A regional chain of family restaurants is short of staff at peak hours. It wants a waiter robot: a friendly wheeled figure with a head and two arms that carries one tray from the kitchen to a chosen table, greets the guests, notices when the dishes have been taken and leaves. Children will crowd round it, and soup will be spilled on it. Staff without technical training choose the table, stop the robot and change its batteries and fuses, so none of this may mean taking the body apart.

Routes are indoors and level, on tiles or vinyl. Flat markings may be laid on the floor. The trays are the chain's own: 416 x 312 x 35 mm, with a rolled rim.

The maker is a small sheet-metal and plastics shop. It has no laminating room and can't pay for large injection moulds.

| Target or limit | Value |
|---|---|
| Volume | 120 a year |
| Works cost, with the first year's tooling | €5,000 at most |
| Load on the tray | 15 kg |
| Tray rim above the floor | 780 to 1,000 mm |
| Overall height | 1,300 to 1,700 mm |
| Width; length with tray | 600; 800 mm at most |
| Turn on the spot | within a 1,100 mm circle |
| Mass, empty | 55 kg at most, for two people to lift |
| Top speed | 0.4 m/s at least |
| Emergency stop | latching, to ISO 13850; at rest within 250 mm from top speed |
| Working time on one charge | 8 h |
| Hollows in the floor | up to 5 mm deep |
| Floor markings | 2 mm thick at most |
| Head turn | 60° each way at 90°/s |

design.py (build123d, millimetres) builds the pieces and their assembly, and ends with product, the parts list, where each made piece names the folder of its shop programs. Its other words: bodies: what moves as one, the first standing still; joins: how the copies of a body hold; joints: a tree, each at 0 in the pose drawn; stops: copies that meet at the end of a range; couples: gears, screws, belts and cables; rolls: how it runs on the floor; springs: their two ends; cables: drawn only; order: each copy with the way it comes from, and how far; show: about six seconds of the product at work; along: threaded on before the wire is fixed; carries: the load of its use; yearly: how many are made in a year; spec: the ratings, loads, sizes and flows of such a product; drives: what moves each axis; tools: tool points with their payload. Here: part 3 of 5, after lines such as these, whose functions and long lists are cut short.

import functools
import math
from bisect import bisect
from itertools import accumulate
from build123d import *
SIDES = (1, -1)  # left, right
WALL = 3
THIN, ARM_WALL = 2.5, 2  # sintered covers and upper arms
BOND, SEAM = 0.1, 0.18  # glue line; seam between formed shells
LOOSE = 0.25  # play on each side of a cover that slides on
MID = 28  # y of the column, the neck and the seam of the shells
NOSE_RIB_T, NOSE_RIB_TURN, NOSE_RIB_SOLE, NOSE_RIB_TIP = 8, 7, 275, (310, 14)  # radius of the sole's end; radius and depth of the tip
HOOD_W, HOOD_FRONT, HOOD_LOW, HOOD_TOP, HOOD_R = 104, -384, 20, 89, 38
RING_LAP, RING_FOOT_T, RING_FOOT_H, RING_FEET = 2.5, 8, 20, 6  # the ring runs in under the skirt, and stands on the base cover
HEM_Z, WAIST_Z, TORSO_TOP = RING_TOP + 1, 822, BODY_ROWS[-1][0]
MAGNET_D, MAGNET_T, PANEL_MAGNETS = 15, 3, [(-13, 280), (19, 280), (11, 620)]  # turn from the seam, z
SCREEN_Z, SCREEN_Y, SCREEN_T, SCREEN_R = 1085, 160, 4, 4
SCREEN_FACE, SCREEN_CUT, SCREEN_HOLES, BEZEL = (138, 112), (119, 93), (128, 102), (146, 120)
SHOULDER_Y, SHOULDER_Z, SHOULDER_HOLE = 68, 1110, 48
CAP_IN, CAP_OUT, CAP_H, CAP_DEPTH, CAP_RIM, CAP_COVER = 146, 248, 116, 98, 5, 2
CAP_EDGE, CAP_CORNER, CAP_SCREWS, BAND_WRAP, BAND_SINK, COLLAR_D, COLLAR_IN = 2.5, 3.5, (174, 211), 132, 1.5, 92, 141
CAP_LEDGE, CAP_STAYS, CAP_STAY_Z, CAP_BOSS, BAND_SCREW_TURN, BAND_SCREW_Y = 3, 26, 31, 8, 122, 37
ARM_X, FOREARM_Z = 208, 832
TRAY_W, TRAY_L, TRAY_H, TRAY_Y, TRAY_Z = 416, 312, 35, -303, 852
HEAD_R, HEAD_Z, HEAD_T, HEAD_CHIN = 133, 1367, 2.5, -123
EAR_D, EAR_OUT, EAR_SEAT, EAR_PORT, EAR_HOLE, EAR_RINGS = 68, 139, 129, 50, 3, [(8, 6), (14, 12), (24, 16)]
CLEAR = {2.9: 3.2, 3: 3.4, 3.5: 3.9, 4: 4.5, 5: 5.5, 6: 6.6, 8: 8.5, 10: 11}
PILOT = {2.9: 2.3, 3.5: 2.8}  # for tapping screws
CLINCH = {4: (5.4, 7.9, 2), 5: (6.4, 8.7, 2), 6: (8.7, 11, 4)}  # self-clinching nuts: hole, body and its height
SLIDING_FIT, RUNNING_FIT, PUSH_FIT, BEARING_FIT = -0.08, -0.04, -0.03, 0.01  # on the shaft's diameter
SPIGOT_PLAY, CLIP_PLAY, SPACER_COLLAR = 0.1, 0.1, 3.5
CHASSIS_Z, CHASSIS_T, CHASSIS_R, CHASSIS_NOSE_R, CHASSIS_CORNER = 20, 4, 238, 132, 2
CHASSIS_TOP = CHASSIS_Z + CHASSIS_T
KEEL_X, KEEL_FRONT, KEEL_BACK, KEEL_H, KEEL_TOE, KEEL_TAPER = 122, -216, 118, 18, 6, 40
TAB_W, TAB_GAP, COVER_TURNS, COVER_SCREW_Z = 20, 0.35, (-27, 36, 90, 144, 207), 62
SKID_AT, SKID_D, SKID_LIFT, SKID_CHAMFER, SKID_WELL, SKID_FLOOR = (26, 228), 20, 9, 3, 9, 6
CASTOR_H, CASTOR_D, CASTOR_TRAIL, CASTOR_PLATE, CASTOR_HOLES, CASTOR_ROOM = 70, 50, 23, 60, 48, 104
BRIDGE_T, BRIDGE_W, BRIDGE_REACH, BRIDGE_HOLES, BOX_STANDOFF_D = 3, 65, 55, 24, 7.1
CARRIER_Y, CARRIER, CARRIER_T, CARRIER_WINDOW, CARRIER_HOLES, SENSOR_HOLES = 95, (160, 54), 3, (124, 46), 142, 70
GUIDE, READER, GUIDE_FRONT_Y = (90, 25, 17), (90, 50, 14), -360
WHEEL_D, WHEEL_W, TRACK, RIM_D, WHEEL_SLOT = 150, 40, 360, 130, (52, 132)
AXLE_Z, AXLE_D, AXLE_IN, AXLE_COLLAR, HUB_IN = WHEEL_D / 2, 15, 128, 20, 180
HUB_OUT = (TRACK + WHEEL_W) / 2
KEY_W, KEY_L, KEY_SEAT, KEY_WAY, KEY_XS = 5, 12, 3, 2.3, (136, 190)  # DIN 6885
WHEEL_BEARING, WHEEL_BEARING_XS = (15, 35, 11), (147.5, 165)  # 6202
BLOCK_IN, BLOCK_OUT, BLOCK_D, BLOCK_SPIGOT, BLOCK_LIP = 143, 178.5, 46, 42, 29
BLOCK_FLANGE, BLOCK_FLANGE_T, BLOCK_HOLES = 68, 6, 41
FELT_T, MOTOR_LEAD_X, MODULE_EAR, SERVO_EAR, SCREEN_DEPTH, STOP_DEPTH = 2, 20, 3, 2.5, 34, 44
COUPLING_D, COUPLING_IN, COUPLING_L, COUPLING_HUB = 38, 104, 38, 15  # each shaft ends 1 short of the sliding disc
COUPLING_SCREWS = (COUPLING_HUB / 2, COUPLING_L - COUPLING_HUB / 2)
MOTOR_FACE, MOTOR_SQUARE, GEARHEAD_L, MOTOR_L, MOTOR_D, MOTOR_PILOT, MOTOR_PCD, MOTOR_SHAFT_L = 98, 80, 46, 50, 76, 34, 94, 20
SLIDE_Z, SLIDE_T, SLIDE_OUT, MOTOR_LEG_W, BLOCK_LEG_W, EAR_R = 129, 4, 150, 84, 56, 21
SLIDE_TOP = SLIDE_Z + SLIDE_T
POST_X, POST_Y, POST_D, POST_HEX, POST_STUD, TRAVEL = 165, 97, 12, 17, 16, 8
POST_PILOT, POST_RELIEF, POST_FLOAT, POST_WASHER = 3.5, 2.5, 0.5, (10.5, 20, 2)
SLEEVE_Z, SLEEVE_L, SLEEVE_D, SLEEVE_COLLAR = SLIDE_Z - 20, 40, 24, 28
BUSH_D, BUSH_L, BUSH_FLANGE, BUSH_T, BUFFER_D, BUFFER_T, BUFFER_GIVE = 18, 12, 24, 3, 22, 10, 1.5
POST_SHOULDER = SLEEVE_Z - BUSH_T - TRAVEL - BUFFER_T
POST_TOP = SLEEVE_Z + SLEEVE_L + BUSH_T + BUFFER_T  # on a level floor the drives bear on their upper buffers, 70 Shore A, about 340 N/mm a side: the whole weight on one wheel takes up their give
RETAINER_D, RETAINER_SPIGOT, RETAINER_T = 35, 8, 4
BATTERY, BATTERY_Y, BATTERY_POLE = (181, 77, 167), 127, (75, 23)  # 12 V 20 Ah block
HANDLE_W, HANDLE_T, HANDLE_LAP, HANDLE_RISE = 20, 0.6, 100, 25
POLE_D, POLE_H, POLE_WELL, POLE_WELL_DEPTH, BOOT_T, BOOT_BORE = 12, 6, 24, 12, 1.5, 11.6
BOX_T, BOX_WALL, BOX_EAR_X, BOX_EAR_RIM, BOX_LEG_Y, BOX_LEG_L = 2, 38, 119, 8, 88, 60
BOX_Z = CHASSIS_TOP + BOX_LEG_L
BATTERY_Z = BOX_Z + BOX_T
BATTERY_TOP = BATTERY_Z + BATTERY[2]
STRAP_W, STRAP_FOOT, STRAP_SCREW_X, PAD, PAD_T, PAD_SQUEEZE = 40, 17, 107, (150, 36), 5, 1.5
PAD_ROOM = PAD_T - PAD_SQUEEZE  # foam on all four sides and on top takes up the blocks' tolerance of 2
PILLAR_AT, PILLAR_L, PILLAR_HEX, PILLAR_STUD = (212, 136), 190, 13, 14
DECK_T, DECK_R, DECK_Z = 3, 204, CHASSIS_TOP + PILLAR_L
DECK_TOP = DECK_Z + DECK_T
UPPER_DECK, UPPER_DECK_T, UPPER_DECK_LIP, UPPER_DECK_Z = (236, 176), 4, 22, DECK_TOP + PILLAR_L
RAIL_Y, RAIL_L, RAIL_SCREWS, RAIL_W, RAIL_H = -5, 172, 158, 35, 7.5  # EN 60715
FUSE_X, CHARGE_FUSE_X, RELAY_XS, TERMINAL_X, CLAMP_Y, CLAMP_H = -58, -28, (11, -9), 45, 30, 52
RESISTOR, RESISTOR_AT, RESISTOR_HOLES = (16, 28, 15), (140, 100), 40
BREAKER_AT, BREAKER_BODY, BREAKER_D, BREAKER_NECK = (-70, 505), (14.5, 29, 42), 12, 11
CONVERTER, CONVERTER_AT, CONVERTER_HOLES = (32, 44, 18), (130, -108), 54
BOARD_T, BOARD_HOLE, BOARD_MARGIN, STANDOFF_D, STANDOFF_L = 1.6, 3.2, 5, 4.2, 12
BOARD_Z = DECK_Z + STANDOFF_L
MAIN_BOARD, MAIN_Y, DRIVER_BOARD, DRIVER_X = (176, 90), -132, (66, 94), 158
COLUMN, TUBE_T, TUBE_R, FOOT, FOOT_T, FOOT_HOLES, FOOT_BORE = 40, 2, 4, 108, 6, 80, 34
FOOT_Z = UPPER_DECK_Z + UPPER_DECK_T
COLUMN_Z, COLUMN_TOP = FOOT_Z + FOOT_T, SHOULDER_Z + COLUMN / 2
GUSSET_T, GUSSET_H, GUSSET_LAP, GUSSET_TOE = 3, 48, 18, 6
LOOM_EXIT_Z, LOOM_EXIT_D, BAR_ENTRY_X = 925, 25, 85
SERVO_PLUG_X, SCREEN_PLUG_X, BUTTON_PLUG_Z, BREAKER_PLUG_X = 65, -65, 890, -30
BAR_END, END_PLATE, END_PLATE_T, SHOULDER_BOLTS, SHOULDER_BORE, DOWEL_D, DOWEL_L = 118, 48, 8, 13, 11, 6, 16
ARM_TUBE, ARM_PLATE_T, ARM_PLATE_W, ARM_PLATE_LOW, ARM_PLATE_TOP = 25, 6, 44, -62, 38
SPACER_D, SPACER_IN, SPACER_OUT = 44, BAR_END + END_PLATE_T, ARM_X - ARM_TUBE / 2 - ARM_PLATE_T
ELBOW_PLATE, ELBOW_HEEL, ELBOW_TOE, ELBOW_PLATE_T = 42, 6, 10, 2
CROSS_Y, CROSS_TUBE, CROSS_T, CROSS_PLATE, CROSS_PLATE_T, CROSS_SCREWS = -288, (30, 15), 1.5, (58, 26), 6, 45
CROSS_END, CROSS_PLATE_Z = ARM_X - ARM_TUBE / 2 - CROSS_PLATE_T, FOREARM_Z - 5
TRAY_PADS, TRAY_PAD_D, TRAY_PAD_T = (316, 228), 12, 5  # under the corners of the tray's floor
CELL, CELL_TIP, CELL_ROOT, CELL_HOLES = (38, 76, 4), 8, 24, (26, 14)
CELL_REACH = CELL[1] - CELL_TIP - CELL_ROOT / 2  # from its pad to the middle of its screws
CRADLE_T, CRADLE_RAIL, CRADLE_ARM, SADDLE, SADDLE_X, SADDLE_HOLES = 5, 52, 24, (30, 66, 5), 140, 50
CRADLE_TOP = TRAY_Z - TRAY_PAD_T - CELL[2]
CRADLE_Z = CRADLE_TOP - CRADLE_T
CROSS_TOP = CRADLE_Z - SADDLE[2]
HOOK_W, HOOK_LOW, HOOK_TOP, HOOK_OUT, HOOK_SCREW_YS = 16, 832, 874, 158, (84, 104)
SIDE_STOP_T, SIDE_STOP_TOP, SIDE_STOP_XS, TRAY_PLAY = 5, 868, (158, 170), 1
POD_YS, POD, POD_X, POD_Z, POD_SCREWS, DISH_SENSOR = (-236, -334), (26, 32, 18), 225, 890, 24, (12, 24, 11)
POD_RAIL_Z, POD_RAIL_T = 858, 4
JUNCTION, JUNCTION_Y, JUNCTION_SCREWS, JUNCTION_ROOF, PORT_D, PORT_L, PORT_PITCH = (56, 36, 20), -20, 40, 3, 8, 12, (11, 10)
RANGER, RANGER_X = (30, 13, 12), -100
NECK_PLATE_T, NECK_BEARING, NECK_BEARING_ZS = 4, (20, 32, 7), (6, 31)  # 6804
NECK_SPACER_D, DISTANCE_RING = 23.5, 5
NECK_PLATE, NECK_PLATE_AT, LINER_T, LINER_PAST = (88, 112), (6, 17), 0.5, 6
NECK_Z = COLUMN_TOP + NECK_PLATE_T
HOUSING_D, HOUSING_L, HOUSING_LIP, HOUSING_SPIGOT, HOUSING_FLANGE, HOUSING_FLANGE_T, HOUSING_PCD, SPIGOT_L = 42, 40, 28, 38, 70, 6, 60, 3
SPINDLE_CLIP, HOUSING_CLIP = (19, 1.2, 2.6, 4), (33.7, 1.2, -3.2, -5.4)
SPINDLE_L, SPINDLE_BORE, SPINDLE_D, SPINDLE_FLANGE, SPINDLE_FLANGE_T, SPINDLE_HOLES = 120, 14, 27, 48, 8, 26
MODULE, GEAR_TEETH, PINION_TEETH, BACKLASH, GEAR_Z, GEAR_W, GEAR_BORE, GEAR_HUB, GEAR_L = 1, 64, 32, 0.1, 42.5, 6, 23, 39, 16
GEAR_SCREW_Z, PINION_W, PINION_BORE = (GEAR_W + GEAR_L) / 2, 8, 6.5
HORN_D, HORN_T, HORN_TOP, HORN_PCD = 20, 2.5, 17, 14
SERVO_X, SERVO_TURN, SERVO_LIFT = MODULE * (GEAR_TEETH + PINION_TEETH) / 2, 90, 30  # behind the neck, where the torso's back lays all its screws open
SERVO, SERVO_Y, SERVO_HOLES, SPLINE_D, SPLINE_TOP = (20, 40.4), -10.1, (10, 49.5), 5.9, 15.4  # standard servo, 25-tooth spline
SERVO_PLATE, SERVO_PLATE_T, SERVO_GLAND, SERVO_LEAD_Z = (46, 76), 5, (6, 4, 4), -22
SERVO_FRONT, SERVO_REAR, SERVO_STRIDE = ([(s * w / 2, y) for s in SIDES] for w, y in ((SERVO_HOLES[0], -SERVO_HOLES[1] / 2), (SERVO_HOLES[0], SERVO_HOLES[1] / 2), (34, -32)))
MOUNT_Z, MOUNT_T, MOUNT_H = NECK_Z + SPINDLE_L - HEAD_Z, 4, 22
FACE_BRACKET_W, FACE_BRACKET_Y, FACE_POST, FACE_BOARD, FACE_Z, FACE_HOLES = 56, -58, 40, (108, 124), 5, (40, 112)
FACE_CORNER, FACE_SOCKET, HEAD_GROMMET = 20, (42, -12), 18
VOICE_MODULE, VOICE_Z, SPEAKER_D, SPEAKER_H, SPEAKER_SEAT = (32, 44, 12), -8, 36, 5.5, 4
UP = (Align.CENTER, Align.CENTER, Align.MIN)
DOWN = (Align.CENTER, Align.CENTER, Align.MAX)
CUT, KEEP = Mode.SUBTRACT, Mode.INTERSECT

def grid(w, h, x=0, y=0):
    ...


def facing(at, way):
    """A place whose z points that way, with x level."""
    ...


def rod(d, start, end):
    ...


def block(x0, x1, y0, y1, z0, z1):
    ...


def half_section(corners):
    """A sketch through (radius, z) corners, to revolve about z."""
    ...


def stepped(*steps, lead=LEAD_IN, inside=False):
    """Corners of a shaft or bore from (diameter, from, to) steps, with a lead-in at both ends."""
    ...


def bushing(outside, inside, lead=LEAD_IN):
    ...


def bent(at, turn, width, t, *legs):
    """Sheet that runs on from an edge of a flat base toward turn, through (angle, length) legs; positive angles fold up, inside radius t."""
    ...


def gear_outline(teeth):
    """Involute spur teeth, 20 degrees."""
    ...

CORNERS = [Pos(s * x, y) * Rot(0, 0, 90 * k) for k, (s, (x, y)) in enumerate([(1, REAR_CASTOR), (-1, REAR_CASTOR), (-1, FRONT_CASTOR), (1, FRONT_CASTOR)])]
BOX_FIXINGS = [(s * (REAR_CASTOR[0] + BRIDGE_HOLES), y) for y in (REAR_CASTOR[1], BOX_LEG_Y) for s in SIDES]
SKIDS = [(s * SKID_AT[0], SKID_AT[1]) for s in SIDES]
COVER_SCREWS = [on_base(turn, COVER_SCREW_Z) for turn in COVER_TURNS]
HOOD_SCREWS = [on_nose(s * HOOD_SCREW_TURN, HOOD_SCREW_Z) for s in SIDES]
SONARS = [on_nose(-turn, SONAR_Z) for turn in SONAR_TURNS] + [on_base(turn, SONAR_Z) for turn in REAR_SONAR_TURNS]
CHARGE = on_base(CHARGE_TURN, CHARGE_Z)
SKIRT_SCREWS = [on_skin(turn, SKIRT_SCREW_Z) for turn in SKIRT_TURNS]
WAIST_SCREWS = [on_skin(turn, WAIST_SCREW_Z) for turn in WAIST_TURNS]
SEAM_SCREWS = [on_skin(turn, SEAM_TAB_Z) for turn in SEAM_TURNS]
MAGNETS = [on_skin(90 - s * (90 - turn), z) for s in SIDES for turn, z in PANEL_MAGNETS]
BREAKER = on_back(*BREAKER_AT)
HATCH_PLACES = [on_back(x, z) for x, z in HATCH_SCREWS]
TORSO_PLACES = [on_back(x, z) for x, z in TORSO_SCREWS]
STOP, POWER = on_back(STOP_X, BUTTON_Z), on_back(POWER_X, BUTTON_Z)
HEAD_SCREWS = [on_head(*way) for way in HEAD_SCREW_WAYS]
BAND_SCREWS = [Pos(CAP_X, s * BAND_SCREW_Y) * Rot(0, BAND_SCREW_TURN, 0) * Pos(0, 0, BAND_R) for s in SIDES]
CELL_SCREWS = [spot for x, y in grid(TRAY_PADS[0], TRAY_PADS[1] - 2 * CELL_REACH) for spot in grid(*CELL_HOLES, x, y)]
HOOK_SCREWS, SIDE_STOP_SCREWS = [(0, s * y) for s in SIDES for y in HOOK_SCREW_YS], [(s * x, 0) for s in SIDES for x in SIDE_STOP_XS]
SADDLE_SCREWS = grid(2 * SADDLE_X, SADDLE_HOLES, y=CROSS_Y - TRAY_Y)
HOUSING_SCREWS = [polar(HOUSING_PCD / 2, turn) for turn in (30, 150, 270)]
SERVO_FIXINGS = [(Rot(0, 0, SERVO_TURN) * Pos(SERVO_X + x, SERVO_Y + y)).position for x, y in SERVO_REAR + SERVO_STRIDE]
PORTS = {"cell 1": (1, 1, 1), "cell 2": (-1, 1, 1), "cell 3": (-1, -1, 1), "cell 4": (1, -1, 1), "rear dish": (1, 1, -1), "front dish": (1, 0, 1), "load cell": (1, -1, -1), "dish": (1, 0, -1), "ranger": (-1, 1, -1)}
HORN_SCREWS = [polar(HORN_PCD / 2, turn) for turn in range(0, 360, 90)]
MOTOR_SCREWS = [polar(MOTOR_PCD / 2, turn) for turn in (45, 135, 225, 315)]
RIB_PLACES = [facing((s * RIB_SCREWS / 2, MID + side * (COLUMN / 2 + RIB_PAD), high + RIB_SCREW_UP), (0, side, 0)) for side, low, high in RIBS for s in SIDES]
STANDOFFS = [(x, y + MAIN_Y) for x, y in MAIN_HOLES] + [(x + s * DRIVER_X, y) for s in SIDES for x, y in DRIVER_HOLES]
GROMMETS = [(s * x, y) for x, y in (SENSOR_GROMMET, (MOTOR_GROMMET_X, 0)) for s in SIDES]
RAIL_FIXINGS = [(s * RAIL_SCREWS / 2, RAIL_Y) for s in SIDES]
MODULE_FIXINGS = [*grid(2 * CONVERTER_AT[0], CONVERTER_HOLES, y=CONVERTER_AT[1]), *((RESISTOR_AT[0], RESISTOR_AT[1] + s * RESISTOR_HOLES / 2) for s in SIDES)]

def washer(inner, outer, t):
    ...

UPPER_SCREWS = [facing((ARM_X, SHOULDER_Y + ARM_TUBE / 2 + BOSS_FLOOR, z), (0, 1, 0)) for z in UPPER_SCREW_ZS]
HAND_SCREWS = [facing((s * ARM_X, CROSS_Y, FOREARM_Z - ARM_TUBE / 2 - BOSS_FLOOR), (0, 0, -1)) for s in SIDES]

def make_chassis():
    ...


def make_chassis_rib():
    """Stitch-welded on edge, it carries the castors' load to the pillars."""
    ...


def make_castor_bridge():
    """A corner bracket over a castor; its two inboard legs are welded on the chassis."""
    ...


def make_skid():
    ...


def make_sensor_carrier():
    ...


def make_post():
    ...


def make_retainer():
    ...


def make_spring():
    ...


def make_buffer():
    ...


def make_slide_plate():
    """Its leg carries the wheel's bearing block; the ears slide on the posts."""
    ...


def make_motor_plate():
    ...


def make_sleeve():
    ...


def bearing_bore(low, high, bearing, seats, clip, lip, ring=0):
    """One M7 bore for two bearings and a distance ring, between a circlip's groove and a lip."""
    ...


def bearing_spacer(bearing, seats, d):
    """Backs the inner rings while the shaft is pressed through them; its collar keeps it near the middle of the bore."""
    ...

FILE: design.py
def make_neck_plate():
    with BuildPart() as plate:
        with BuildSketch():
            with Locations(NECK_PLATE_AT):
                RectangleRounded(*NECK_PLATE, 8)
            Circle(HOUSING_SPIGOT / 2 + SPIGOT_PLAY, mode=CUT)
            with Locations(*HOUSING_SCREWS):
                Circle(CLEAR[4] / 2, mode=CUT)
            with Locations(*SERVO_FIXINGS):
                Circle(2, mode=CUT)
        extrude(amount=NECK_PLATE_T)
    return plate.part


def make_servo_plate():
    """Open on one side, so that the servo slides in with its lead."""
    with BuildPart() as plate:
        with BuildSketch():
            RectangleRounded(*SERVO_PLATE, 6)
            with Locations((SERVO[0] / 2, 0)):
                Rectangle(2 * SERVO[0] + 1, SERVO[1] + 2 * LOOSE, mode=CUT)
            with Locations(*SERVO_FRONT):
                Circle(2, mode=CUT)
            with Locations(*SERVO_REAR, *SERVO_STRIDE):
                Circle(CLEAR[4] / 2, mode=CUT)
        extrude(amount=SERVO_PLATE_T)
    return plate.part


def make_neck_housing():
    outside = [(HOUSING_SPIGOT, -SPIGOT_L, 0), (HOUSING_FLANGE, 0, HOUSING_FLANGE_T), (HOUSING_D, HOUSING_FLANGE_T, HOUSING_L)]
    with BuildPart() as housing:
        revolve(bushing(outside, bearing_bore(-SPIGOT_L, HOUSING_L, NECK_BEARING, NECK_BEARING_ZS, HOUSING_CLIP, HOUSING_LIP, DISTANCE_RING)), Axis.Z)
        with Locations(*HOUSING_SCREWS):
            Hole(2)
    return housing.part


def make_neck_spacer():
    return bearing_spacer(NECK_BEARING, NECK_BEARING_ZS, NECK_SPACER_D)


def make_distance_ring():
    """Sets the housing's circlip below the spindle's, whose lugs turn inside this ring."""
    with BuildPart() as ring:
        revolve(bushing([(NECK_BEARING[1] - 2 * SPIGOT_PLAY, 0, DISTANCE_RING)], [(HOUSING_LIP, 0, DISTANCE_RING)], 0.3), Axis.Z)
    return ring.part


def make_neck_spindle():
    d, first, seat = NECK_BEARING[0], NECK_BEARING_ZS[0], NECK_BEARING_ZS[1] + NECK_BEARING[2]
    groove, flange, top = first - SPINDLE_CLIP[1] - CLIP_PLAY, SPINDLE_L - SPINDLE_FLANGE_T, SPINDLE_L + SPIGOT_L
    outside = [(d + RUNNING_FIT, 0, groove), (SPINDLE_CLIP[0], groove, first), (d + BEARING_FIT, first, seat), (GEAR_BORE + RUNNING_FIT, seat, GEAR_Z + GEAR_L), (SPINDLE_D, GEAR_Z + GEAR_L, flange), (SPINDLE_FLANGE, flange, SPINDLE_L), (d, SPINDLE_L, top)]
    with BuildPart() as spindle:
        revolve(bushing(outside, [(SPINDLE_BORE, 0, top)]), Axis.Z)
        with Locations(*[(x, y, flange) for x, y in grid(SPINDLE_HOLES, SPINDLE_HOLES)]):
            Cylinder(2, SPINDLE_FLANGE_T, align=UP, mode=CUT)
    return spindle.part


def make_neck_gear():
    with BuildPart() as gear:
        extrude(gear_outline(GEAR_TEETH), amount=GEAR_W, dir=(0, 0, 1))
        Cylinder(GEAR_HUB / 2, GEAR_L, align=UP)
        revolve(half_section([(0, 0), *stepped((GEAR_BORE, 0, GEAR_L), inside=True), (0, GEAR_L)]), Axis.Z, mode=CUT)
        add(rod(4, (0, 0, GEAR_SCREW_Z), (-GEAR_HUB, 0, GEAR_SCREW_Z)), mode=CUT)
    return gear.part


def make_neck_pinion():
    """Its recess centres it on the servo's horn, and four screws carry the torque."""
    with BuildPart() as pinion:
        extrude(gear_outline(PINION_TEETH), amount=PINION_W, dir=(0, 0, 1))
        Cylinder(HORN_D / 2, SERVO_LIFT + HORN_TOP - GEAR_Z, align=UP, mode=CUT)
        Hole(PINION_BORE / 2)
        with Locations(*HORN_SCREWS):
            Hole(CLEAR[3] / 2)
    return pinion.part


def make_face_bracket():
    root, floor = FACE_BRACKET_Y + 2 * DECK_T, MOUNT_Z + MOUNT_T
    with BuildPart() as bracket:
        add(block(-FACE_BRACKET_W / 2, FACE_BRACKET_W / 2, root, SPINDLE_FLANGE / 2, 0, DECK_T))
        add(bent((0, root, 0), -90, FACE_BRACKET_W, DECK_T, (90, FACE_Z + FACE_BOARD[1] / 2 - floor - 2 * DECK_T)))
        Hole(HEAD_GROMMET / 2)
        with GridLocations(SPINDLE_HOLES, SPINDLE_HOLES, 2, 2):
            Hole(CLEAR[4] / 2)
        with BuildSketch(Plane.XZ):
            with Locations(*grid(*FACE_HOLES, y=FACE_Z - floor)):
                Circle(1.5)
            with Locations(*[(0, VOICE_Z - floor + s * CONVERTER_HOLES / 2) for s in SIDES]):
                Circle(PILOT[3.5] / 2)
        extrude(amount=HEAD_R, mode=CUT)
    return bracket.part


# ---------------------------------------------------------------- pieces: bought
HEADS = {
    "ISO4762": {4: (7, 4), 5: (8.5, 5), 6: (10, 6), 8: (13, 8)},
    "ISO7380": {3: (5.7, 1.65), 4: (7.6, 2.2), 5: (9.5, 2.75), 6: (10.5, 3.3), 8: (14, 4.4)},
    "TAPPING": {2.9: (5.5, 2.4), 3.5: (6.6, 2.9)},
}


def make_screw(standard, d, length):
    across, high = HEADS[standard][d]
    crown, tip = across / 2 - 0.4 if standard == "ISO4762" else 0.45 * d, (0.1 * d, 0.8 * d) if standard == "TAPPING" else (d / 2 - 0.5, 0.5)
    with BuildPart() as screw:
        revolve(half_section([(0, -length), (tip[0], -length), (d / 2, tip[1] - length), (d / 2, 0), (across / 2, 0), (across / 2, high - 0.4 if standard == "ISO4762" else high / 4), (crown, high), (0, high)]), Axis.Z)
        with BuildSketch(Plane.XY.offset(high)):
            RegularPolygon(0.36 * d, 6)
        extrude(amount=-high / 2, mode=CUT)
    return screw.part


def make_nut(d, flats, high):
    with BuildPart() as nut:
        with BuildSketch():
            RegularPolygon(flats / 2, 6, major_radius=False)
            Circle(d / 2, mode=CUT)
        extrude(amount=high)
    return nut.part


def make_round(bore_d, *steps):
    """A bush, insert, grommet, pin or the like, from (diameter, from, to) steps."""
    with BuildPart() as part:
        revolve(half_section([(bore_d / 2, steps[0][1]), *((d / 2, z) for d, low, high in steps for z in (low, high)), (bore_d / 2, steps[-1][2])]), Axis.Z)
    return part.part


def make_clinch_nut(d):
    shank, body, high = CLINCH[d]
    return make_round(d, (shank, -0.9, 0), (body, 0, high))


def make_grommet(hole, bore_d, flange, t):
    return make_round(bore_d, (flange, -2, 0), (hole, 0, t), (flange, t, t + 2))


def make_hex_standoff(d, flats, length):
    with BuildPart() as standoff:
        with BuildSketch():
            RegularPolygon(flats / 2, 6, major_radius=False)
        extrude(amount=length)
        Cylinder(d / 2, 2 * d, align=DOWN)
        with Locations((0, 0, length)):
            Hole(d / 2, 2 * d)
    return standoff.part


def make_circlip(groove, t, back, lugs):
    """Back and lugs stand out from the groove's floor, inward (negative) on a ring in a bore."""
    r, lug = groove / 2, abs(lugs)
    with BuildPart() as clip:
        with BuildSketch():
            Circle(r + max(lugs, 0))
            with Locations((r, 0)):
                Rectangle(groove, 3 * lug, mode=KEEP)
            add(Face(Wire.make_circle(r + max(back, 0)), [Wire.make_circle(r + min(back, 0))]))
            Circle(r + min(lugs, 0), mode=CUT)
            with Locations((r, 0)):
                Rectangle(groove, lug, mode=CUT)
            with Locations(*[(math.sqrt((r + lugs / 2) ** 2 - lug**2), s * lug) for s in SIDES]):  # for the pliers
                Circle(lug / 4, mode=CUT)
        extrude(amount=-t)
    return clip.part


def make_key():
    with BuildPart() as key:
        with BuildSketch(Plane.XZ):
            SlotOverall(KEY_L - 0.1, KEY_W, rotation=90)
        extrude(amount=-KEY_W)
    return key.part


def keyed_bore(low, high):
    return [rod(AXLE_D, (0, 0, low), (0, 0, high)), block(-KEY_W / 2 - 0.01, KEY_W / 2 + 0.01, 0, AXLE_D / 2 + KEY_WAY, low, high)]


def make_gearmotor_case():
    with BuildPart() as case:
        with BuildSketch():
            RectangleRounded(MOTOR_SQUARE, MOTOR_SQUARE, 6)
        extrude(amount=-GEARHEAD_L)
        with BuildSketch(Plane.XY.offset(-GEARHEAD_L - 0.6)):  # the motor's flange
            RectangleRounded(MOTOR_SQUARE, MOTOR_SQUARE, 6)
        extrude(amount=-8)
        Cylinder(MOTOR_D / 2, GEARHEAD_L + MOTOR_L, align=DOWN)
        fillet(case.edges().sort_by(Axis.Z)[0], 5)
        Cylinder(MOTOR_PILOT / 2, 3, align=UP)
        add(rod(12, (0, 0, MOTOR_LEAD_X - MOTOR_FACE), (0, MOTOR_SQUARE / 2 + 3, MOTOR_LEAD_X - MOTOR_FACE)))
        Cylinder(AXLE_D / 2 + 0.04, 50, mode=CUT)
        with Locations(*MOTOR_SCREWS):
            Hole(3, 14)
    return case.part


def make_gearmotor_shaft():
    with BuildPart() as shaft:
        revolve(half_section([(0, -24.9), *stepped((AXLE_D - 0.02, -24.9, MOTOR_SHAFT_L)), (0, MOTOR_SHAFT_L)]), Axis.Z)
        add(block(-KEY_W / 2, KEY_W / 2, 0, AXLE_D / 2 + KEY_W - KEY_SEAT, MOTOR_SHAFT_L - 1 - KEY_L, MOTOR_SHAFT_L - 1))
    return shaft.part


def make_coupling():
    """Two keyed hubs and the solid disc that slides between them, as one"""
    far = COUPLING_L - COUPLING_HUB
    with BuildPart() as coupling:
        revolve(half_section([(0, 0), *stepped((COUPLING_D, 0, COUPLING_HUB), (COUPLING_D - 2, COUPLING_HUB, far), (COUPLING_D, far, COUPLING_L)), (0, COUPLING_L)]), Axis.Z)
        add([*keyed_bore(0, COUPLING_HUB), *keyed_bore(far, COUPLING_L)], mode=CUT)
        add([rod(4, (0, 0, z), (COUPLING_D, 0, z)) for z in COUPLING_SCREWS], mode=CUT)
    return coupling.part


def make_wheel_hub():
    w, boss, rim = WHEEL_W / 2, HUB_IN - TRACK / 2, RIM_D / 2
    with BuildPart() as hub:
        revolve(half_section([(0, boss), (16, boss), (16, w - 7), (rim - 5, w - 7), (rim - 4, -w), (rim, -w), (rim, w), (rim - 5, w), (rim - 7, w - 2), (18, w - 2), (16, w), (0, w)]), Axis.Z)
        add(keyed_bore(-w, w), mode=CUT)
        with PolarLocations(38, 6):
            Hole(12)
    return hub.part


def make_tyre():
    with BuildPart() as tyre:
        Cylinder(WHEEL_D / 2, WHEEL_W)
        fillet(tyre.edges().filter_by(GeomType.CIRCLE), 5)
        Hole(RIM_D / 2)
    return tyre.part


def make_castor_plate():
    with BuildPart() as plate:
        with BuildSketch():
            RectangleRounded(CASTOR_PLATE, CASTOR_PLATE, 5)
            with GridLocations(CASTOR_HOLES, CASTOR_HOLES, 2, 2):
                Circle(3.1, mode=CUT)
        extrude(amount=-2)
        revolve(half_section([(0, -2), (14.4, -2), (18.4, -5.8), (4, -5.8), (4, -12.2), (5.8, -12.2), (3.6, -14), (0, -14)]), Axis.Z)  # ball race and king pin
    return plate.part


def make_castor_fork():
    axle = CASTOR_D / 2 - CASTOR_H
    with BuildPart() as fork:
        with BuildSketch(Plane.YZ):
            Polygon((-20, -10), (-20, -18), (CASTOR_TRAIL - 5, axle - 6), (CASTOR_TRAIL + 7.5, axle + 2), (20, -10), align=None)
            with Locations((CASTOR_TRAIL, axle)):
                Circle(8)
        extrude(amount=14.5, both=True)
        add(block(-12.5, 12.5, -CASTOR_D, CASTOR_D, -CASTOR_H, -12), mode=CUT)
        revolve(half_section([(0, -10), (20, -10), (18.4, -6), (0, -6)]), Axis.Z)
        Hole(4.1)
        add(rod(6, (-18, CASTOR_TRAIL, axle), (18, CASTOR_TRAIL, axle)))
    return fork.part


def make_castor_wheel():
    with BuildPart() as wheel:
        Cylinder(CASTOR_D / 2, 20)
        fillet(wheel.edges().filter_by(GeomType.CIRCLE), 3)
        Cylinder(7.4, 24.6)
        Hole(3.1)
    return wheel.part


def make_floor_sensor(size):
    with BuildPart() as sensor:
        Box(*size, align=UP)
        fillet(sensor.edges().filter_by(Axis.Z), 3)
        with GridLocations(SENSOR_HOLES, 0, 2, 1):
            Cylinder(2, 9, align=UP, mode=CUT)
    return sensor.part


def make_battery():
    """Its poles lie in wells below the lid, where no strap or deck can bridge them."""
    poles = [(s * BATTERY_POLE[0], -BATTERY_POLE[1], BATTERY[2] - POLE_WELL_DEPTH) for s in SIDES]
    with BuildPart() as battery:
        Box(*BATTERY, align=UP)
        fillet(battery.edges().filter_by(Axis.Z), 4)
        chamfer(battery.edges().group_by(Axis.Z)[0], 2)
        add([block(x - s * POLE_WELL / 2, s * BATTERY[0], y + POLE_WELL / 2, -BATTERY[1], z, BATTERY[2]) for s, (x, y, z) in zip(SIDES, poles)], mode=CUT)
        with Locations(*poles):
            Cylinder(POLE_D / 2, POLE_H, align=UP)
    return battery.part


def make_battery_handle():
    """A strap over the lid, stuck to both ends of the block."""
    def arch_over(grow):
        x = BATTERY[0] / 2 + grow
        sides = Wire.make_polygon([(x, grow), (x, -HANDLE_LAP), (-x, -HANDLE_LAP), (-x, grow)], close=False)
        return Face(Wire([*sides.edges(), Edge.make_three_point_arc((-x, grow), (0, HANDLE_RISE + grow), (x, grow))]))

    with BuildPart() as handle:
        with BuildSketch(Plane.XZ):
            add(arch_over(HANDLE_T))
            add(arch_over(0), mode=CUT)
        extrude(amount=HANDLE_W / 2, both=True)
    return handle.part

def make_pole_boot():
    with BuildPart() as boot:
        Cylinder(POLE_D / 2 + BOOT_T, POLE_H + 3 * BOOT_T, align=UP)
        fillet(boot.edges().sort_by(Axis.Z)[-1], 2 * BOOT_T)
        Cylinder(BOOT_BORE / 2, POLE_H + BOOT_T, align=UP, mode=CUT)
        Hole(2.1)
    return boot.part


def rail_section(grow=0):
    half = [(13.5, 0), (13.5, RAIL_H - 1), (RAIL_W / 2, RAIL_H - 1), (RAIL_W / 2, RAIL_H)] + ([] if grow else [(12.5, RAIL_H), (12.5, 1)])
    return Face(Wire.make_polygon([(0, y + grow, z) for y, z in half] + [(0, -y - grow, z) for y, z in half[::-1]]))


def make_rail():
    with BuildPart() as rail:
        extrude(rail_section(), amount=RAIL_L / 2, both=True)
        with GridLocations(RAIL_SCREWS, 0, 2, 1):
            Hole(CLEAR[3.5] / 2)
    return rail.part


def make_rail_unit(width, nose):
    """A fuse holder, relay or terminal block with a sprung foot for the rail."""
    with BuildPart() as unit:
        add(block(-width / 2, width / 2, -CLAMP_Y - 9, CLAMP_Y + 9, 4, CLAMP_H))
        if nose:
            add(block(-width / 2, width / 2, -20, 20, CLAMP_H, CLAMP_H + nose))
            add(block(-5, 5, 2, 10, CLAMP_H, CLAMP_H + nose + 6))
        extrude(rail_section(0.05), amount=width, both=True, mode=CUT)
        add(block(-width, width, 0.6 - RAIL_W / 2, RAIL_W / 2 - 0.6, 0, RAIL_H), mode=CUT)
    return unit.part


def make_breaker():
    """The main switch; its neck comes through the skirt."""
    with BuildPart() as breaker:
        Box(*BREAKER_BODY, align=DOWN)
        Cylinder(BREAKER_D / 2, BREAKER_NECK, align=UP)
        Cylinder(4, BREAKER_NECK + 8, align=UP)
    return breaker.part


def make_module(size, holes=CONVERTER_HOLES):
    """A potted converter, voice module or power resistor with two ears."""
    with BuildPart() as module:
        Box(*size, align=UP)
        fillet(module.edges().filter_by(Axis.Z), 3)
        with BuildSketch():
            SlotCenterToCenter(holes, 10, rotation=90)
            with GridLocations(0, holes, 1, 2):
                Circle(CLEAR[3.5] / 2, mode=CUT)
        extrude(amount=MODULE_EAR)
    return module.part


def make_load_cell():
    """A flat bending beam, loaded at its origin."""
    with BuildPart() as cell:
        with BuildSketch():
            with Locations((0, CELL_TIP - CELL[1] / 2)):
                RectangleRounded(*CELL[:2], 3)
            with Locations((0, (CELL_ROOT / 2 - CELL_REACH) / 2)):
                SlotOverall(24, 8, rotation=90, mode=CUT)
            with Locations(*grid(*CELL_HOLES, y=-CELL_REACH)):
                Circle(CLEAR[4] / 2, mode=CUT)
        extrude(amount=CELL[2])
    return cell.part


def make_inline_plug(size):
    """A plug in its socket, with the latch on top."""
    with BuildPart() as plug:
        Box(*size, align=UP)
        with Locations((0, 0, size[2])):
            Box(size[0] / 3, size[1] / 3, 1)
    return plug.part


def make_dish_sensor():
    with BuildPart() as sensor:
        Box(*DISH_SENSOR)
    return sensor.part


def make_tray_ranger():
    with BuildPart() as ranger:
        Box(*RANGER)
        with Locations(Plane.XZ.offset(RANGER[1] / 2)), GridLocations(RANGER[0] / 2, 0, 2, 1):  # emitter and receiver
            Cylinder(4, 1, mode=CUT)
    return ranger.part


def port_tip(name):
    end, lane, row = PORTS[name]
    return end * (JUNCTION[0] / 2 + PORT_L), lane * PORT_PITCH[0], (row * PORT_PITCH[1] - JUNCTION[2]) / 2


def make_junction_box():
    """It joins the four bridges in parallel; each port is drawn with its sealed plug"""
    with BuildPart() as box:
        Box(*JUNCTION, align=DOWN)
        fillet(box.edges().filter_by(Axis.Z), 2)
        add([rod(PORT_D, (0, y, z), (x, y, z)) for x, y, z in map(port_tip, PORTS)])
        with GridLocations(JUNCTION_SCREWS, 0, 2, 1):
            Hole(CLEAR[3] / 2)
    return box.part


def make_servo_case():
    with BuildPart() as case:
        with BuildSketch(Plane.XY.offset(10)):
            with Locations((0, SERVO_Y)):
                RectangleRounded(*SERVO, 1)
        extrude(amount=-36.7)
        with BuildSketch():
            with Locations((0, SERVO_Y)):
                RectangleRounded(SERVO[0], SERVO_HOLES[1] + 6, 1.5)
                with GridLocations(*SERVO_HOLES, 2, 2):
                    Circle(2.2, mode=CUT)
        extrude(amount=SERVO_EAR)
        with Locations((0, SERVO_Y - (SERVO[1] + SERVO_GLAND[1]) / 2, SERVO_LEAD_Z)):  # the lead's strain relief
            Box(*SERVO_GLAND)
        Cylinder(6.5, 11.6, align=UP)
        Cylinder(SPLINE_D / 2 + 0.05, SPLINE_TOP, align=UP, mode=CUT)
    return case.part


def make_servo_output():
    with BuildPart() as output:
        Cylinder(SPLINE_D / 2, SPLINE_TOP, align=UP)
        with Locations((0, 0, SPLINE_TOP)):
            with PolarLocations(SPLINE_D / 2, 25):
                Box(0.6, 0.3, 7, mode=CUT)
            Hole(1.5, 6)
    return output.part


def make_servo_horn():
    with BuildPart() as horn:
        with Locations((0, 0, HORN_TOP)):
            Cylinder((HORN_D - SPIGOT_PLAY) / 2, HORN_T, align=DOWN)
            Cylinder(4.5, 2 * HORN_T, align=DOWN)
        add(make_servo_output(), mode=CUT)
        Hole(CLEAR[3] / 2)
        with Locations(*HORN_SCREWS):
            Hole(1.5)
    return horn.part


def make_screen():
    with BuildPart() as screen:
        with BuildSketch():
            RectangleRounded(*SCREEN_FACE, 6)
            with GridLocations(*SCREEN_HOLES, 2, 2):
                Circle(CLEAR[2.9] / 2, mode=CUT)
        extrude(amount=SCREEN_T)
        with BuildSketch():
            RectangleRounded(SCREEN_CUT[0] - 1, SCREEN_CUT[1] - 1, SCREEN_R)
        extrude(amount=-SCREEN_DEPTH)
        with Locations((0, 0, SCREEN_T)):
            Box(108, 78, 2, mode=CUT)
    return screen.part


def make_stop_head():
    with BuildPart() as head:
        with Locations((0, 0, 20)):
            Cylinder(20, 19, align=UP)
        fillet(head.edges().group_by(Axis.Z)[-1], 9)
        Cylinder(8.9, 20, align=UP)
    return head.part


def make_stop_contacts():
    """The contact block, on the ring nut that holds the button."""
    with BuildPart() as contacts:
        Cylinder(14.5, 16, align=DOWN)
        add(block(-5, 5, -19, 19, -STOP_DEPTH, -16))
        Hole(11, 11)
    return contacts.part


def make_speaker():
    with BuildPart() as speaker:
        r = SPEAKER_D / 2
        revolve(half_section([(0, -1.5), (r - 2.4, -0.7), (r - 2.4, 0), (r, 0), (r, -2), (14.5, -3.7), (8, -3.7), (8, -SPEAKER_H), (0, -SPEAKER_H)]), Axis.Z)
    return speaker.part


# ---------------------------------------------------------------- where each copy stands
FLIP, HERE = Rot(180, 0, 0), [Location()]
OUTWARD = Location(Plane.YZ)
HALVES = [Rot(0, 0, 0), Rot(0, 0, 180)]
AXLES = [half * Pos(0, 0, AXLE_Z) * OUTWARD for half in HALVES]
POSTS = [half * Pos(POST_X, s * POST_Y) for half in HALVES for s in SIDES]
CASTORS = [Pos(corner.position) * Pos(0, 0, CASTOR_H) for corner in CORNERS]
CARRIERS = [Pos(0, s * CARRIER_Y, CHASSIS_TOP) for s in SIDES]
PILLARS = [Pos(x, y) for x, y in grid(*PILLAR_AT)]
BATTERIES = [Pos(0, BATTERY_Y, BATTERY_Z) * half * Pos(0, -BATTERY[1] / 2) for half in HALVES]
CAPS = [Pos(0, SHOULDER_Y, SHOULDER_Z) * half for half in HALVES]
SHOULDERS = [cap * OUTWARD for cap in CAPS]
CAP_FACES = [cap * Rot(90 * s, 0, 0) * Pos(0, 0, CAP_DEPTH / 2 - CAP_COVER) for cap in CAPS for s in SIDES]
ELBOWS = [Pos(s * ARM_X, SHOULDER_Y, FOREARM_Z) for s in SIDES]
WRISTS = [Pos(0, CROSS_Y, FOREARM_Z) * half * OUTWARD for half in HALVES]
NECK, HEAD, TRAY = [Pos(0, MID, NECK_Z)], [Pos(0, MID, HEAD_Z)], [Pos(0, TRAY_Y)]
CELLS = [TRAY[0] * half * Pos(s * TRAY_PADS[0] / 2, TRAY_PADS[1] / 2, CRADLE_TOP) for half in HALVES for s in SIDES]
SERVO_SEAT = [NECK[0] * Rot(0, 0, SERVO_TURN) * Pos(SERVO_X, 0, SERVO_LIFT)]
SERVO_MIDDLE = [SERVO_SEAT[0] * Pos(0, SERVO_Y)]
SPLINE = [SERVO_SEAT[0] * Rot(0, 0, 180 / PINION_TEETH)]
EARS = [HEAD[0] * half * OUTWARD for half in HALVES]
FACE = [HEAD[0] * facing((0, FACE_BRACKET_Y, FACE_Z), (0, -1, 0))]
VOICE = [HEAD[0] * facing((0, FACE_BRACKET_Y + DECK_T, VOICE_Z), (0, 1, 0))]
SCREEN = [facing((0, SCREEN_Y, SCREEN_Z), (0, 1, 0))]
# The left arm's plugs lie on the arm plate, under the shoulder band
SHOULDER_PLUGS = [SHOULDERS[0] * Pos(s * 4.5, 22, SPACER_OUT + ARM_PLATE_T) * Rot(0, 0, 90) for s in SIDES]
JUNCTION_BOX = [TRAY[0] * Pos(0, JUNCTION_Y, CRADLE_Z)]
NECK_PLUG = HEAD[0] * facing((0, FACE_BRACKET_Y + DECK_T, -60), (0, 1, 0))
BEHIND = -WALL - 0.4  # where a ring nut meets the curved inside of a shell
PROUD = 0.05  # where a flat screw head meets a curved, painted shell


def at(places, z=0, spots=((0, 0),), flip=False):
    return [place * Pos(x, y, z) * (FLIP if flip else Location()) for place in places for x, y in spots]


def pair(dx, dy=0, x=0, y=0):
    return [(x + s * dx / 2, y + s * dy / 2) for s in SIDES]


# Screws: standard, diameter, length, places
SCREWS = {
    "Castor screw": ("ISO7380", 6, 10, at(CASTORS, -2, grid(CASTOR_HOLES, CASTOR_HOLES), True)),
    "Skid screw": ("ISO7380", 4, 10, at(HERE, CHASSIS_Z - SKID_FLOOR, SKIDS, True)),
    "Carrier screw": ("ISO7380", 4, 8, at(CARRIERS, CARRIER_T, pair(CARRIER_HOLES))),
    "Sensor screw": ("ISO7380", 4, 10, at([*CARRIERS, Pos(0, GUIDE_FRONT_Y, HOOD_LOW)], 0, pair(SENSOR_HOLES), True)),
    "Motor screw": ("ISO4762", 6, 16, at(AXLES, MOTOR_FACE + SLIDE_T, MOTOR_SCREWS)),
    "Block screw": ("ISO4762", 4, 10, at(AXLES, SLIDE_OUT + BLOCK_FLANGE_T, grid(BLOCK_HOLES, BLOCK_HOLES))),
    "Wheel screw": ("ISO7380", 6, 12, at(AXLES, HUB_OUT + 2)),
    "Retainer screw": ("ISO4762", 6, 25, at(POSTS, POST_TOP + RETAINER_SPIGOT + RETAINER_T)),
    "Box screw": ("ISO7380", 4, 8, at(HERE, BATTERY_Z, BOX_FIXINGS)),
    "Strap screw": ("ISO4762", 5, 8, at(HERE, BATTERY_Z + BOX_T, pair(2 * STRAP_SCREW_X, y=BATTERY_Y))),
    "Pillar screw": ("ISO7380", 8, 16, at(PILLARS, CHASSIS_Z, flip=True)),
    "Rail screw": ("TAPPING", 3.5, 9.5, at(HERE, DECK_TOP + 1, RAIL_FIXINGS)),
    "Module screw": ("TAPPING", 3.5, 9.5, at(HERE, DECK_TOP + MODULE_EAR, MODULE_FIXINGS) + at(VOICE, MODULE_EAR, pair(0, CONVERTER_HOLES))),
    "Board screw": ("ISO7380", 3, 6, at(HERE, BOARD_Z + BOARD_T, STANDOFFS)),
    "Face screw": ("ISO7380", 3, 6, at(FACE, FACE_POST + BOARD_T, grid(*FACE_HOLES))),
    "Column screw": ("ISO4762", 8, 20, at(HERE, COLUMN_Z, grid(FOOT_HOLES, FOOT_HOLES, y=MID))),
    "Housing screw": ("ISO4762", 4, 10, at(NECK, -NECK_PLATE_T, HOUSING_SCREWS, True)),
    "Servo screw": ("ISO7380", 4, 12, at(SERVO_MIDDLE, SERVO_EAR, SERVO_FRONT + SERVO_REAR) + at(SERVO_MIDDLE, 0, SERVO_STRIDE)),
    "Horn screw": ("ISO7380", 3, 6, at(SPLINE, HORN_TOP)),
    "Pinion screw": ("ISO7380", 3, 6, at(SPLINE, GEAR_Z + PINION_W - SERVO_LIFT, HORN_SCREWS)),
    "Cover screw": ("ISO7380", 4, 8, COVER_SCREWS),
    "Hood screw": ("TAPPING", 3.5, 13, at(HOOD_SCREWS, -WALL - PROUD, flip=True)),
    "Skirt screw": ("ISO7380", 4, 10, SKIRT_SCREWS),
    "Waist screw": ("TAPPING", 3.5, 13, at(WAIST_SCREWS, PROUD)),
    "Seam screw": ("TAPPING", 3.5, 9.5, at(SEAM_SCREWS, PROUD)),
    "Hatch screw": ("ISO7380", 4, 10, at(HATCH_PLACES, PROUD)),
    "Rib screw": ("TAPPING", 3.5, 13, RIB_PLACES),
    "Torso screw": ("TAPPING", 3.5, 13, at(TORSO_PLACES, PROUD)),
    "Screen screw": ("TAPPING", 2.9, 9.5, at(SCREEN, SCREEN_T, grid(*SCREEN_HOLES))),
    "Shoulder screw": ("ISO4762", 8, 80, at(SHOULDERS, SPACER_OUT + ARM_PLATE_T, pair(2 * SHOULDER_BOLTS))),
    "Plate screw": ("TAPPING", 2.9, 9.5, at(CAP_FACES, CAP_COVER, [(x, 0) for x in CAP_SCREWS])),
    "Band screw": ("TAPPING", 2.9, 9.5, at([cap * place for cap in CAPS for place in BAND_SCREWS], PROUD)),
    "Cap screw": ("TAPPING", 3.5, 16, at(SHOULDERS, SPACER_OUT + ARM_PLATE_T, pair(CAP_STAYS, y=CAP_STAY_Z))),
    "Upper arm screw": ("TAPPING", 3.5, 9.5, [Pos(x, 0, 0) * place for x in (0, -2 * ARM_X) for place in UPPER_SCREWS]),
    "Hand screw": ("TAPPING", 3.5, 9.5, HAND_SCREWS),
    "Cross bar screw": ("ISO7380", 5, 30, at(WRISTS, ARM_X + ARM_TUBE / 2, pair(CROSS_SCREWS))),
    "Cell screw": ("ISO7380", 4, 10, at(TRAY, CRADLE_TOP + CELL[2], CELL_SCREWS)),
    "Cradle screw": ("ISO7380", 5, 10, at(TRAY, CRADLE_TOP, SADDLE_SCREWS)),
    "Hook screw": ("ISO7380", 3, 10, at(TRAY, HOOK_LOW, HOOK_SCREWS, True) + at(TRAY, CRADLE_TOP + SIDE_STOP_T, SIDE_STOP_SCREWS)),
    "Junction screw": ("ISO7380", 3, 25, at(JUNCTION_BOX, -JUNCTION[2], pair(JUNCTION_SCREWS), True)),
    "Bracket screw": ("TAPPING", 3.5, 25, at(HERE, POD_RAIL_Z + POD_RAIL_T, pair(0, POD_SCREWS, ARM_X, CROSS_Y))),
    "Mount screw": ("ISO7380", 4, 16, at(HEAD, MOUNT_Z + MOUNT_T + DECK_T, grid(SPINDLE_HOLES, SPINDLE_HOLES))),
    "Head screw": ("TAPPING", 2.9, 9.5, at([HEAD[0] * place for place in HEAD_SCREWS], PROUD)),
}
PLACES = {name: row[3] for name, row in SCREWS.items()} | {
    "Chassis": at(HERE, CHASSIS_Z),
    "Chassis rib": [Pos(s * KEEL_X - CHASSIS_T / 2, 0, CHASSIS_TOP) * OUTWARD for s in SIDES],
    "Castor bridge": at(CORNERS, CASTOR_H),
    "Castor plate": CASTORS,
    "Castor fork": CASTORS,
    "Castor wheel": [p * Pos(0, CASTOR_TRAIL, CASTOR_D / 2 - CASTOR_H) * OUTWARD for p in CASTORS],
    "Castor nut": at(CASTORS, BRIDGE_T, grid(CASTOR_HOLES, CASTOR_HOLES)),
    "Skid": at(HERE, CHASSIS_Z, SKIDS, True),
    "Sensor carrier": CARRIERS,
    "Guide sensor": [*at(CARRIERS[:1], CARRIER_T), Pos(0, GUIDE_FRONT_Y, HOOD_LOW + THIN)],
    "Tag reader": at(CARRIERS[1:], CARRIER_T),
    "Post": at(POSTS, CHASSIS_TOP),
    "Post washer": at(POSTS, CHASSIS_Z, flip=True),
    "Post nut": at(POSTS, CHASSIS_Z - POST_WASHER[2], flip=True),
    "Buffer": at(POSTS, POST_SHOULDER) + at(POSTS, POST_TOP - BUFFER_T),
    "Spring": at(POSTS, SLIDE_TOP),
    "Retainer": at(POSTS, POST_TOP),
    "Slide plate": at(HALVES, SLIDE_Z),
    "Motor plate": at(AXLES, MOTOR_FACE),
    "Sleeve": at(POSTS, SLEEVE_Z),
    "Bush": at(POSTS, SLEEVE_Z, flip=True) + at(POSTS, SLEEVE_Z + SLEEVE_L),
    "Gearmotor case": at(AXLES, MOTOR_FACE),
    "Gearmotor shaft": at(AXLES, MOTOR_FACE),
    "Coupling": at(AXLES, COUPLING_IN),
    "Set screw": [p * facing((AXLE_D / 2 + 8, 0, COUPLING_IN + z), (1, 0, 0)) for p in AXLES for z in COUPLING_SCREWS] + [NECK[0] * facing((-GEAR_BORE / 2 - 8, 0, GEAR_Z + GEAR_SCREW_Z), (-1, 0, 0))],
    "Bearing block": AXLES,
    "Wheel bearing outer": [p * Pos(0, 0, x) for p in AXLES for x in WHEEL_BEARING_XS],
    "Wheel bearing inner": [p * Pos(0, 0, x) for p in AXLES for x in WHEEL_BEARING_XS],
    "Wheel spacer": at(AXLES, WHEEL_BEARING_XS[0] + WHEEL_BEARING[2]),
    "Block circlip": at(AXLES, WHEEL_BEARING_XS[0]),
    "Axle circlip": at(AXLES, WHEEL_BEARING_XS[0]),
    "Hair guard": at(AXLES, BLOCK_OUT - FELT_T),
    "Axle": AXLES,
    "Key": [p * Pos(0, AXLE_D / 2 - KEY_SEAT, x) for p in AXLES for x in KEY_XS],
    "Wheel hub": at(AXLES, TRACK / 2),
    "Tyre": at(AXLES, TRACK / 2),
    "Wheel washer": at(AXLES, HUB_OUT),
    "Battery box": [Pos(0, BATTERY_Y, BOX_Z)],
    "Box standoff": at(HERE, CASTOR_H, BOX_FIXINGS[:2]),
    "Box leg": at(HERE, CHASSIS_TOP, BOX_FIXINGS[2:]),
    "Clinch nut": at(HERE, BOX_Z, pair(2 * STRAP_SCREW_X, y=BATTERY_Y), True),
    "Battery": BATTERIES,
    "Battery handle": at(BATTERIES, BATTERY[2]),
    "Pole boot": at(BATTERIES, BATTERY[2] - POLE_WELL_DEPTH, pair(2 * BATTERY_POLE[0], y=-BATTERY_POLE[1])),
    "Battery strap": [Pos(0, BATTERY_Y, BATTERY_TOP + PAD_ROOM)],
    "Battery pad": [
        Pos(0, BATTERY_Y, BATTERY_TOP - PAD_SQUEEZE),
        *(facing((s * (BATTERY[0] / 2 - PAD_SQUEEZE), BATTERY_Y, BATTERY_Z + BATTERY[2] / 2), (s, 0, 0)) * Rot(0, 0, 90) for s in SIDES),
        *(facing((0, BATTERY_Y + s * (BATTERY[1] - PAD_SQUEEZE), BATTERY_Z + BOX_T + BOX_WALL / 2), (0, s, 0)) for s in SIDES)],
    "Pillar": at(PILLARS, CHASSIS_TOP) + at(PILLARS, DECK_TOP),
    "Pillar nut": at(PILLARS, FOOT_Z),
    "Lower deck": at(HERE, DECK_Z),
    "Skirt nut": at(SKIRT_SCREWS, -WALL - TAB_GAP - DECK_T, flip=True),
    "Upper deck": at(HERE, UPPER_DECK_Z),
    "Grommet": at(HERE, DECK_Z, GROMMETS),
    "Board standoff": at(HERE, DECK_Z, STANDOFFS),
    "Main board": [Pos(0, MAIN_Y, BOARD_Z)],
    "Driver board": at(HERE, BOARD_Z, pair(2 * DRIVER_X)),
    "Rail": [Pos(0, RAIL_Y, DECK_TOP)],
    "Fuse": [Pos(FUSE_X, RAIL_Y, DECK_TOP)],
    "Charge fuse": [Pos(CHARGE_FUSE_X, RAIL_Y, DECK_TOP)],
    "Breaker": at([BREAKER], BEHIND),
    "Breaker nut": at([BREAKER], PROUD),
    "Breaker plug": [facing((BREAKER_PLUG_X, UPPER_DECK[1] / 2 + 2 * UPPER_DECK_T, UPPER_DECK_Z - UPPER_DECK_T - UPPER_DECK_LIP / 2), (0, 1, 0))],
    "Relay": [Pos(x, RAIL_Y, DECK_TOP) for x in RELAY_XS],
    "Terminal block": [Pos(TERMINAL_X, RAIL_Y, DECK_TOP)],
    "Logic converter": [Pos(*CONVERTER_AT, DECK_TOP)],
    "Servo converter": [Pos(-CONVERTER_AT[0], CONVERTER_AT[1], DECK_TOP)],
    "Brake resistor": [Pos(*RESISTOR_AT, DECK_TOP)],
    "Column foot": [Pos(0, MID, FOOT_Z)],
    "Column": [Pos(0, MID, COLUMN_Z)],
    "Loom grommet": [Pos(0, MID, UPPER_DECK_Z)],
    "Column grommet": [facing((0, MID + COLUMN / 2 - TUBE_T, LOOM_EXIT_Z), (0, 1, 0)), facing((BAR_ENTRY_X, SHOULDER_Y, SHOULDER_Z - COLUMN / 2 + TUBE_T), (0, 0, -1))],
    "Column nut": at(HERE, UPPER_DECK_Z, grid(FOOT_HOLES, FOOT_HOLES, y=MID), True),
    "Shoulder bar": CAPS[:1],
    "Shoulder gusset": [Pos(x, MID + COLUMN / 2, SHOULDER_Z - COLUMN / 2) * OUTWARD for x in (COLUMN / 2, -COLUMN / 2 - GUSSET_T)],
    "Bar end": at(SHOULDERS, BAR_END),
    "Dowel": [p * Pos(0, SHOULDER_BOLTS, x) for x in (BAR_END, SPACER_OUT + ARM_PLATE_T - DOWEL_L) for p in SHOULDERS],
    "Shoulder spacer": at(SHOULDERS, SPACER_IN),
    "Arm plate": at(SHOULDERS, SPACER_OUT),
    "Upper tube": ELBOWS,
    "Forearm tube": ELBOWS,
    "Elbow plate": [p * OUTWARD * Pos(0, 0, x) for p in ELBOWS for x in (ARM_TUBE / 2, -ARM_TUBE / 2 - ELBOW_PLATE_T)],
    "Crush sleeve": at(WRISTS, ARM_X - ARM_TUBE / 2 + TUBE_T, pair(CROSS_SCREWS)),
    "Cross bar": [Pos(0, CROSS_Y, CROSS_TOP - CROSS_TUBE[1] / 2)],
    "Cross bar end": at([Pos(0, CROSS_Y, CROSS_PLATE_Z) * half * OUTWARD for half in HALVES], CROSS_END),
    "Saddle": at(HERE, CROSS_TOP, pair(2 * SADDLE_X, y=CROSS_Y)),
    "Load sensor": CELLS,
    "Cradle": at(TRAY, CRADLE_Z),
    "Tray pad": at(CELLS, CELL[2], flip=True),
    "Tray hook": [TRAY[0] * half for half in HALVES],
    "Tray stop": [TRAY[0] * half for half in HALVES],
    "Tray": at(TRAY, TRAY_Z),
    "Sensor bracket": HERE,
    "Dish sensor": [Pos(POD_X - (POD[0] - DISH_SENSOR[0]) / 2, y, POD_Z + 1) for y in POD_YS],
    "Junction box": JUNCTION_BOX,
    "Tray ranger": [Pos(RANGER_X, CROSS_Y - (CROSS_TUBE[0] + RANGER[1]) / 2, CROSS_TOP - CROSS_TUBE[1] / 2)],
    "Neck plate": at(NECK, -NECK_PLATE_T),
    "Neck housing": NECK,
    "Neck bearing outer": [NECK[0] * Pos(0, 0, z) for z in NECK_BEARING_ZS],
    "Neck bearing inner": [NECK[0] * Pos(0, 0, z) for z in NECK_BEARING_ZS],
    "Neck spacer": at(NECK, NECK_BEARING_ZS[0] + NECK_BEARING[2]),
    "Distance ring": at(NECK, NECK_BEARING_ZS[0] - DISTANCE_RING),
    "Housing circlip": at(NECK, NECK_BEARING_ZS[0] - DISTANCE_RING),
    "Spindle circlip": at(NECK, NECK_BEARING_ZS[0]),
    "Neck spindle": NECK,
    "Neck liner": at(NECK, -LINER_PAST),
    "Neck gear": at(NECK, GEAR_Z),
    "Neck pinion": at(SPLINE, GEAR_Z - SERVO_LIFT),
    "Servo standoff": at(SERVO_MIDDLE, -SERVO_LIFT, SERVO_REAR + SERVO_STRIDE),
    "Servo plate": at(SERVO_MIDDLE, -SERVO_PLATE_T),
    "Servo case": SERVO_SEAT,
    "Servo output": SPLINE,
    "Servo horn": SPLINE,
    "Servo plug": [facing((SERVO_PLUG_X, SHOULDER_Y + COLUMN / 2, SHOULDER_Z), (0, 1, 0))],
    "Base cover": HERE,
    "Nose rib": [Rot(0, 0, s * NOSE_RIB_TURN - 90) * Location(Plane.XZ) * Pos(0, 0, -NOSE_RIB_T / 2) for s in SIDES],
    "Sensor hood": HERE,
    "Sonar": SONARS,
    "Charge socket": [CHARGE],
    "Socket nut": at([CHARGE], BEHIND, flip=True),
    "Hem ring": HERE,
    "Ring foot": [Rot(0, 0, 360 * k / RING_FEET) * Location(Plane.XZ) * Pos(0, 0, -RING_FOOT_T / 2) for k in range(RING_FEET)],
    "Skirt front": HERE,
    "Skirt back": HERE,
    "Left seam tab": HERE,
    "Right seam tab": HERE,
    "Left panel": HERE,
    "Right panel": HERE,
    "Magnet": MAGNETS + at(MAGNETS, MAGNET_T),
    "Kick panel": HERE,
    "Hatch": HERE,
    "Left hatch rail": HERE,
    "Right hatch rail": HERE,
    "Hatch insert": at(HATCH_PLACES, -WALL - BOND),
    "Front waist rib": HERE,
    "Back waist rib": HERE,
    "Chest rib": HERE,
    "Back rib": HERE,
    "Torso front": HERE,
    "Torso back": HERE,
    "Screen bezel": HERE,
    "Screen": SCREEN,
    "Stop button": at([STOP], BOND),
    "Stop head": at([STOP], BOND),
    "Stop contacts": at([STOP], BEHIND),
    "Power button": at([POWER], 0.03),
    "Button nut": at([POWER], -WALL - BOND, flip=True),
    "Button plug": [facing((0, MID + COLUMN / 2, BUTTON_PLUG_Z), (0, 1, 0))],
    "Screen plug": [facing((SCREEN_PLUG_X, SHOULDER_Y + COLUMN / 2, SHOULDER_Z), (0, 1, 0))],
    "Shoulder cap": CAPS,
    "Shoulder band": CAPS,
    "Shoulder plate": CAP_FACES,
    "Shoulder collar": at(SHOULDERS, COLLAR_IN),
    "Left upper arm": HERE,
    "Right upper arm": HERE,
    "Forearm": at(HERE, 0, pair(2 * ARM_X)),
    "Left hand": HERE,
    "Right hand": HERE,
    "Neck sleeve": [Pos(0, MID, TORSO_TOP)],
    "Scarf": HERE,
    "Head mount": HEAD,
    "Shoulder liner": at(SHOULDERS[:1], BAR_END - 0.5),
    "Arm plug": SHOULDER_PLUGS,
    "Head grommet": at(HEAD, MOUNT_Z + MOUNT_T),
    "Head plug": [NECK_PLUG],
    "Face bracket": at(HEAD, MOUNT_Z + MOUNT_T),
    "Face standoff": at(FACE, 0, grid(*FACE_HOLES)),
    "Face board": at(FACE, FACE_POST),
    "Voice module": VOICE,
    "Head front": HEAD,
    "Head back": HEAD,
    "Crown tab": HEAD,
    "Visor": HEAD,
    "Face mask": HEAD,
    "Left eye": HEAD,
    "Right eye": HEAD,
    "Left brow": HEAD,
    "Right brow": HEAD,
    "Mouth": HEAD,
    "Ear": at(EARS, EAR_SEAT),
    "Speaker": at(EARS, EAR_SEAT + SPEAKER_SEAT),
}


def placed(name, piece=None):
    piece = piece or make_screw(*SCREWS[name][:3])
    return [place * piece for place in PLACES[name]]


if __name__ == "__main__":
    assembly = Compound(children=[
        *placed("Chassis", make_chassis()),  # Chassis
        *placed("Chassis rib", make_chassis_rib()),  # Chassis rib
        *placed("Castor bridge", make_castor_bridge()),  # Castor bridge
        *placed("Castor plate", make_castor_plate()),  # Castor plate
        *placed("Castor fork", make_castor_fork()),  # Castor fork
        *placed("Castor wheel", make_castor_wheel()),  # Castor wheel
        *placed("Castor nut", make_clinch_nut(6)),  # Castor nut
        *placed("Skid", make_skid()),  # Skid
        *placed("Sensor carrier", make_sensor_carrier()),  # Sensor carrier
        *placed("Guide sensor", make_floor_sensor(GUIDE)),  # Guide sensor
        *placed("Tag reader", make_floor_sensor(READER)),  # Tag reader
        *placed("Post", make_post()),  # Post
        *placed("Post washer", washer(*POST_WASHER)),  # Post washer
        *placed("Post nut", make_nut(10, 16, 8.4)),  # Post nut
        *placed("Buffer", make_buffer()),  # Buffer
        *placed("Spring", make_spring()),  # Spring
        *placed("Retainer", make_retainer()),  # Retainer

        *placed("Slide plate", make_slide_plate()),  # Slide plate
        *placed("Motor plate", make_motor_plate()),  # Motor plate
        *placed("Sleeve", make_sleeve()),  # Sleeve
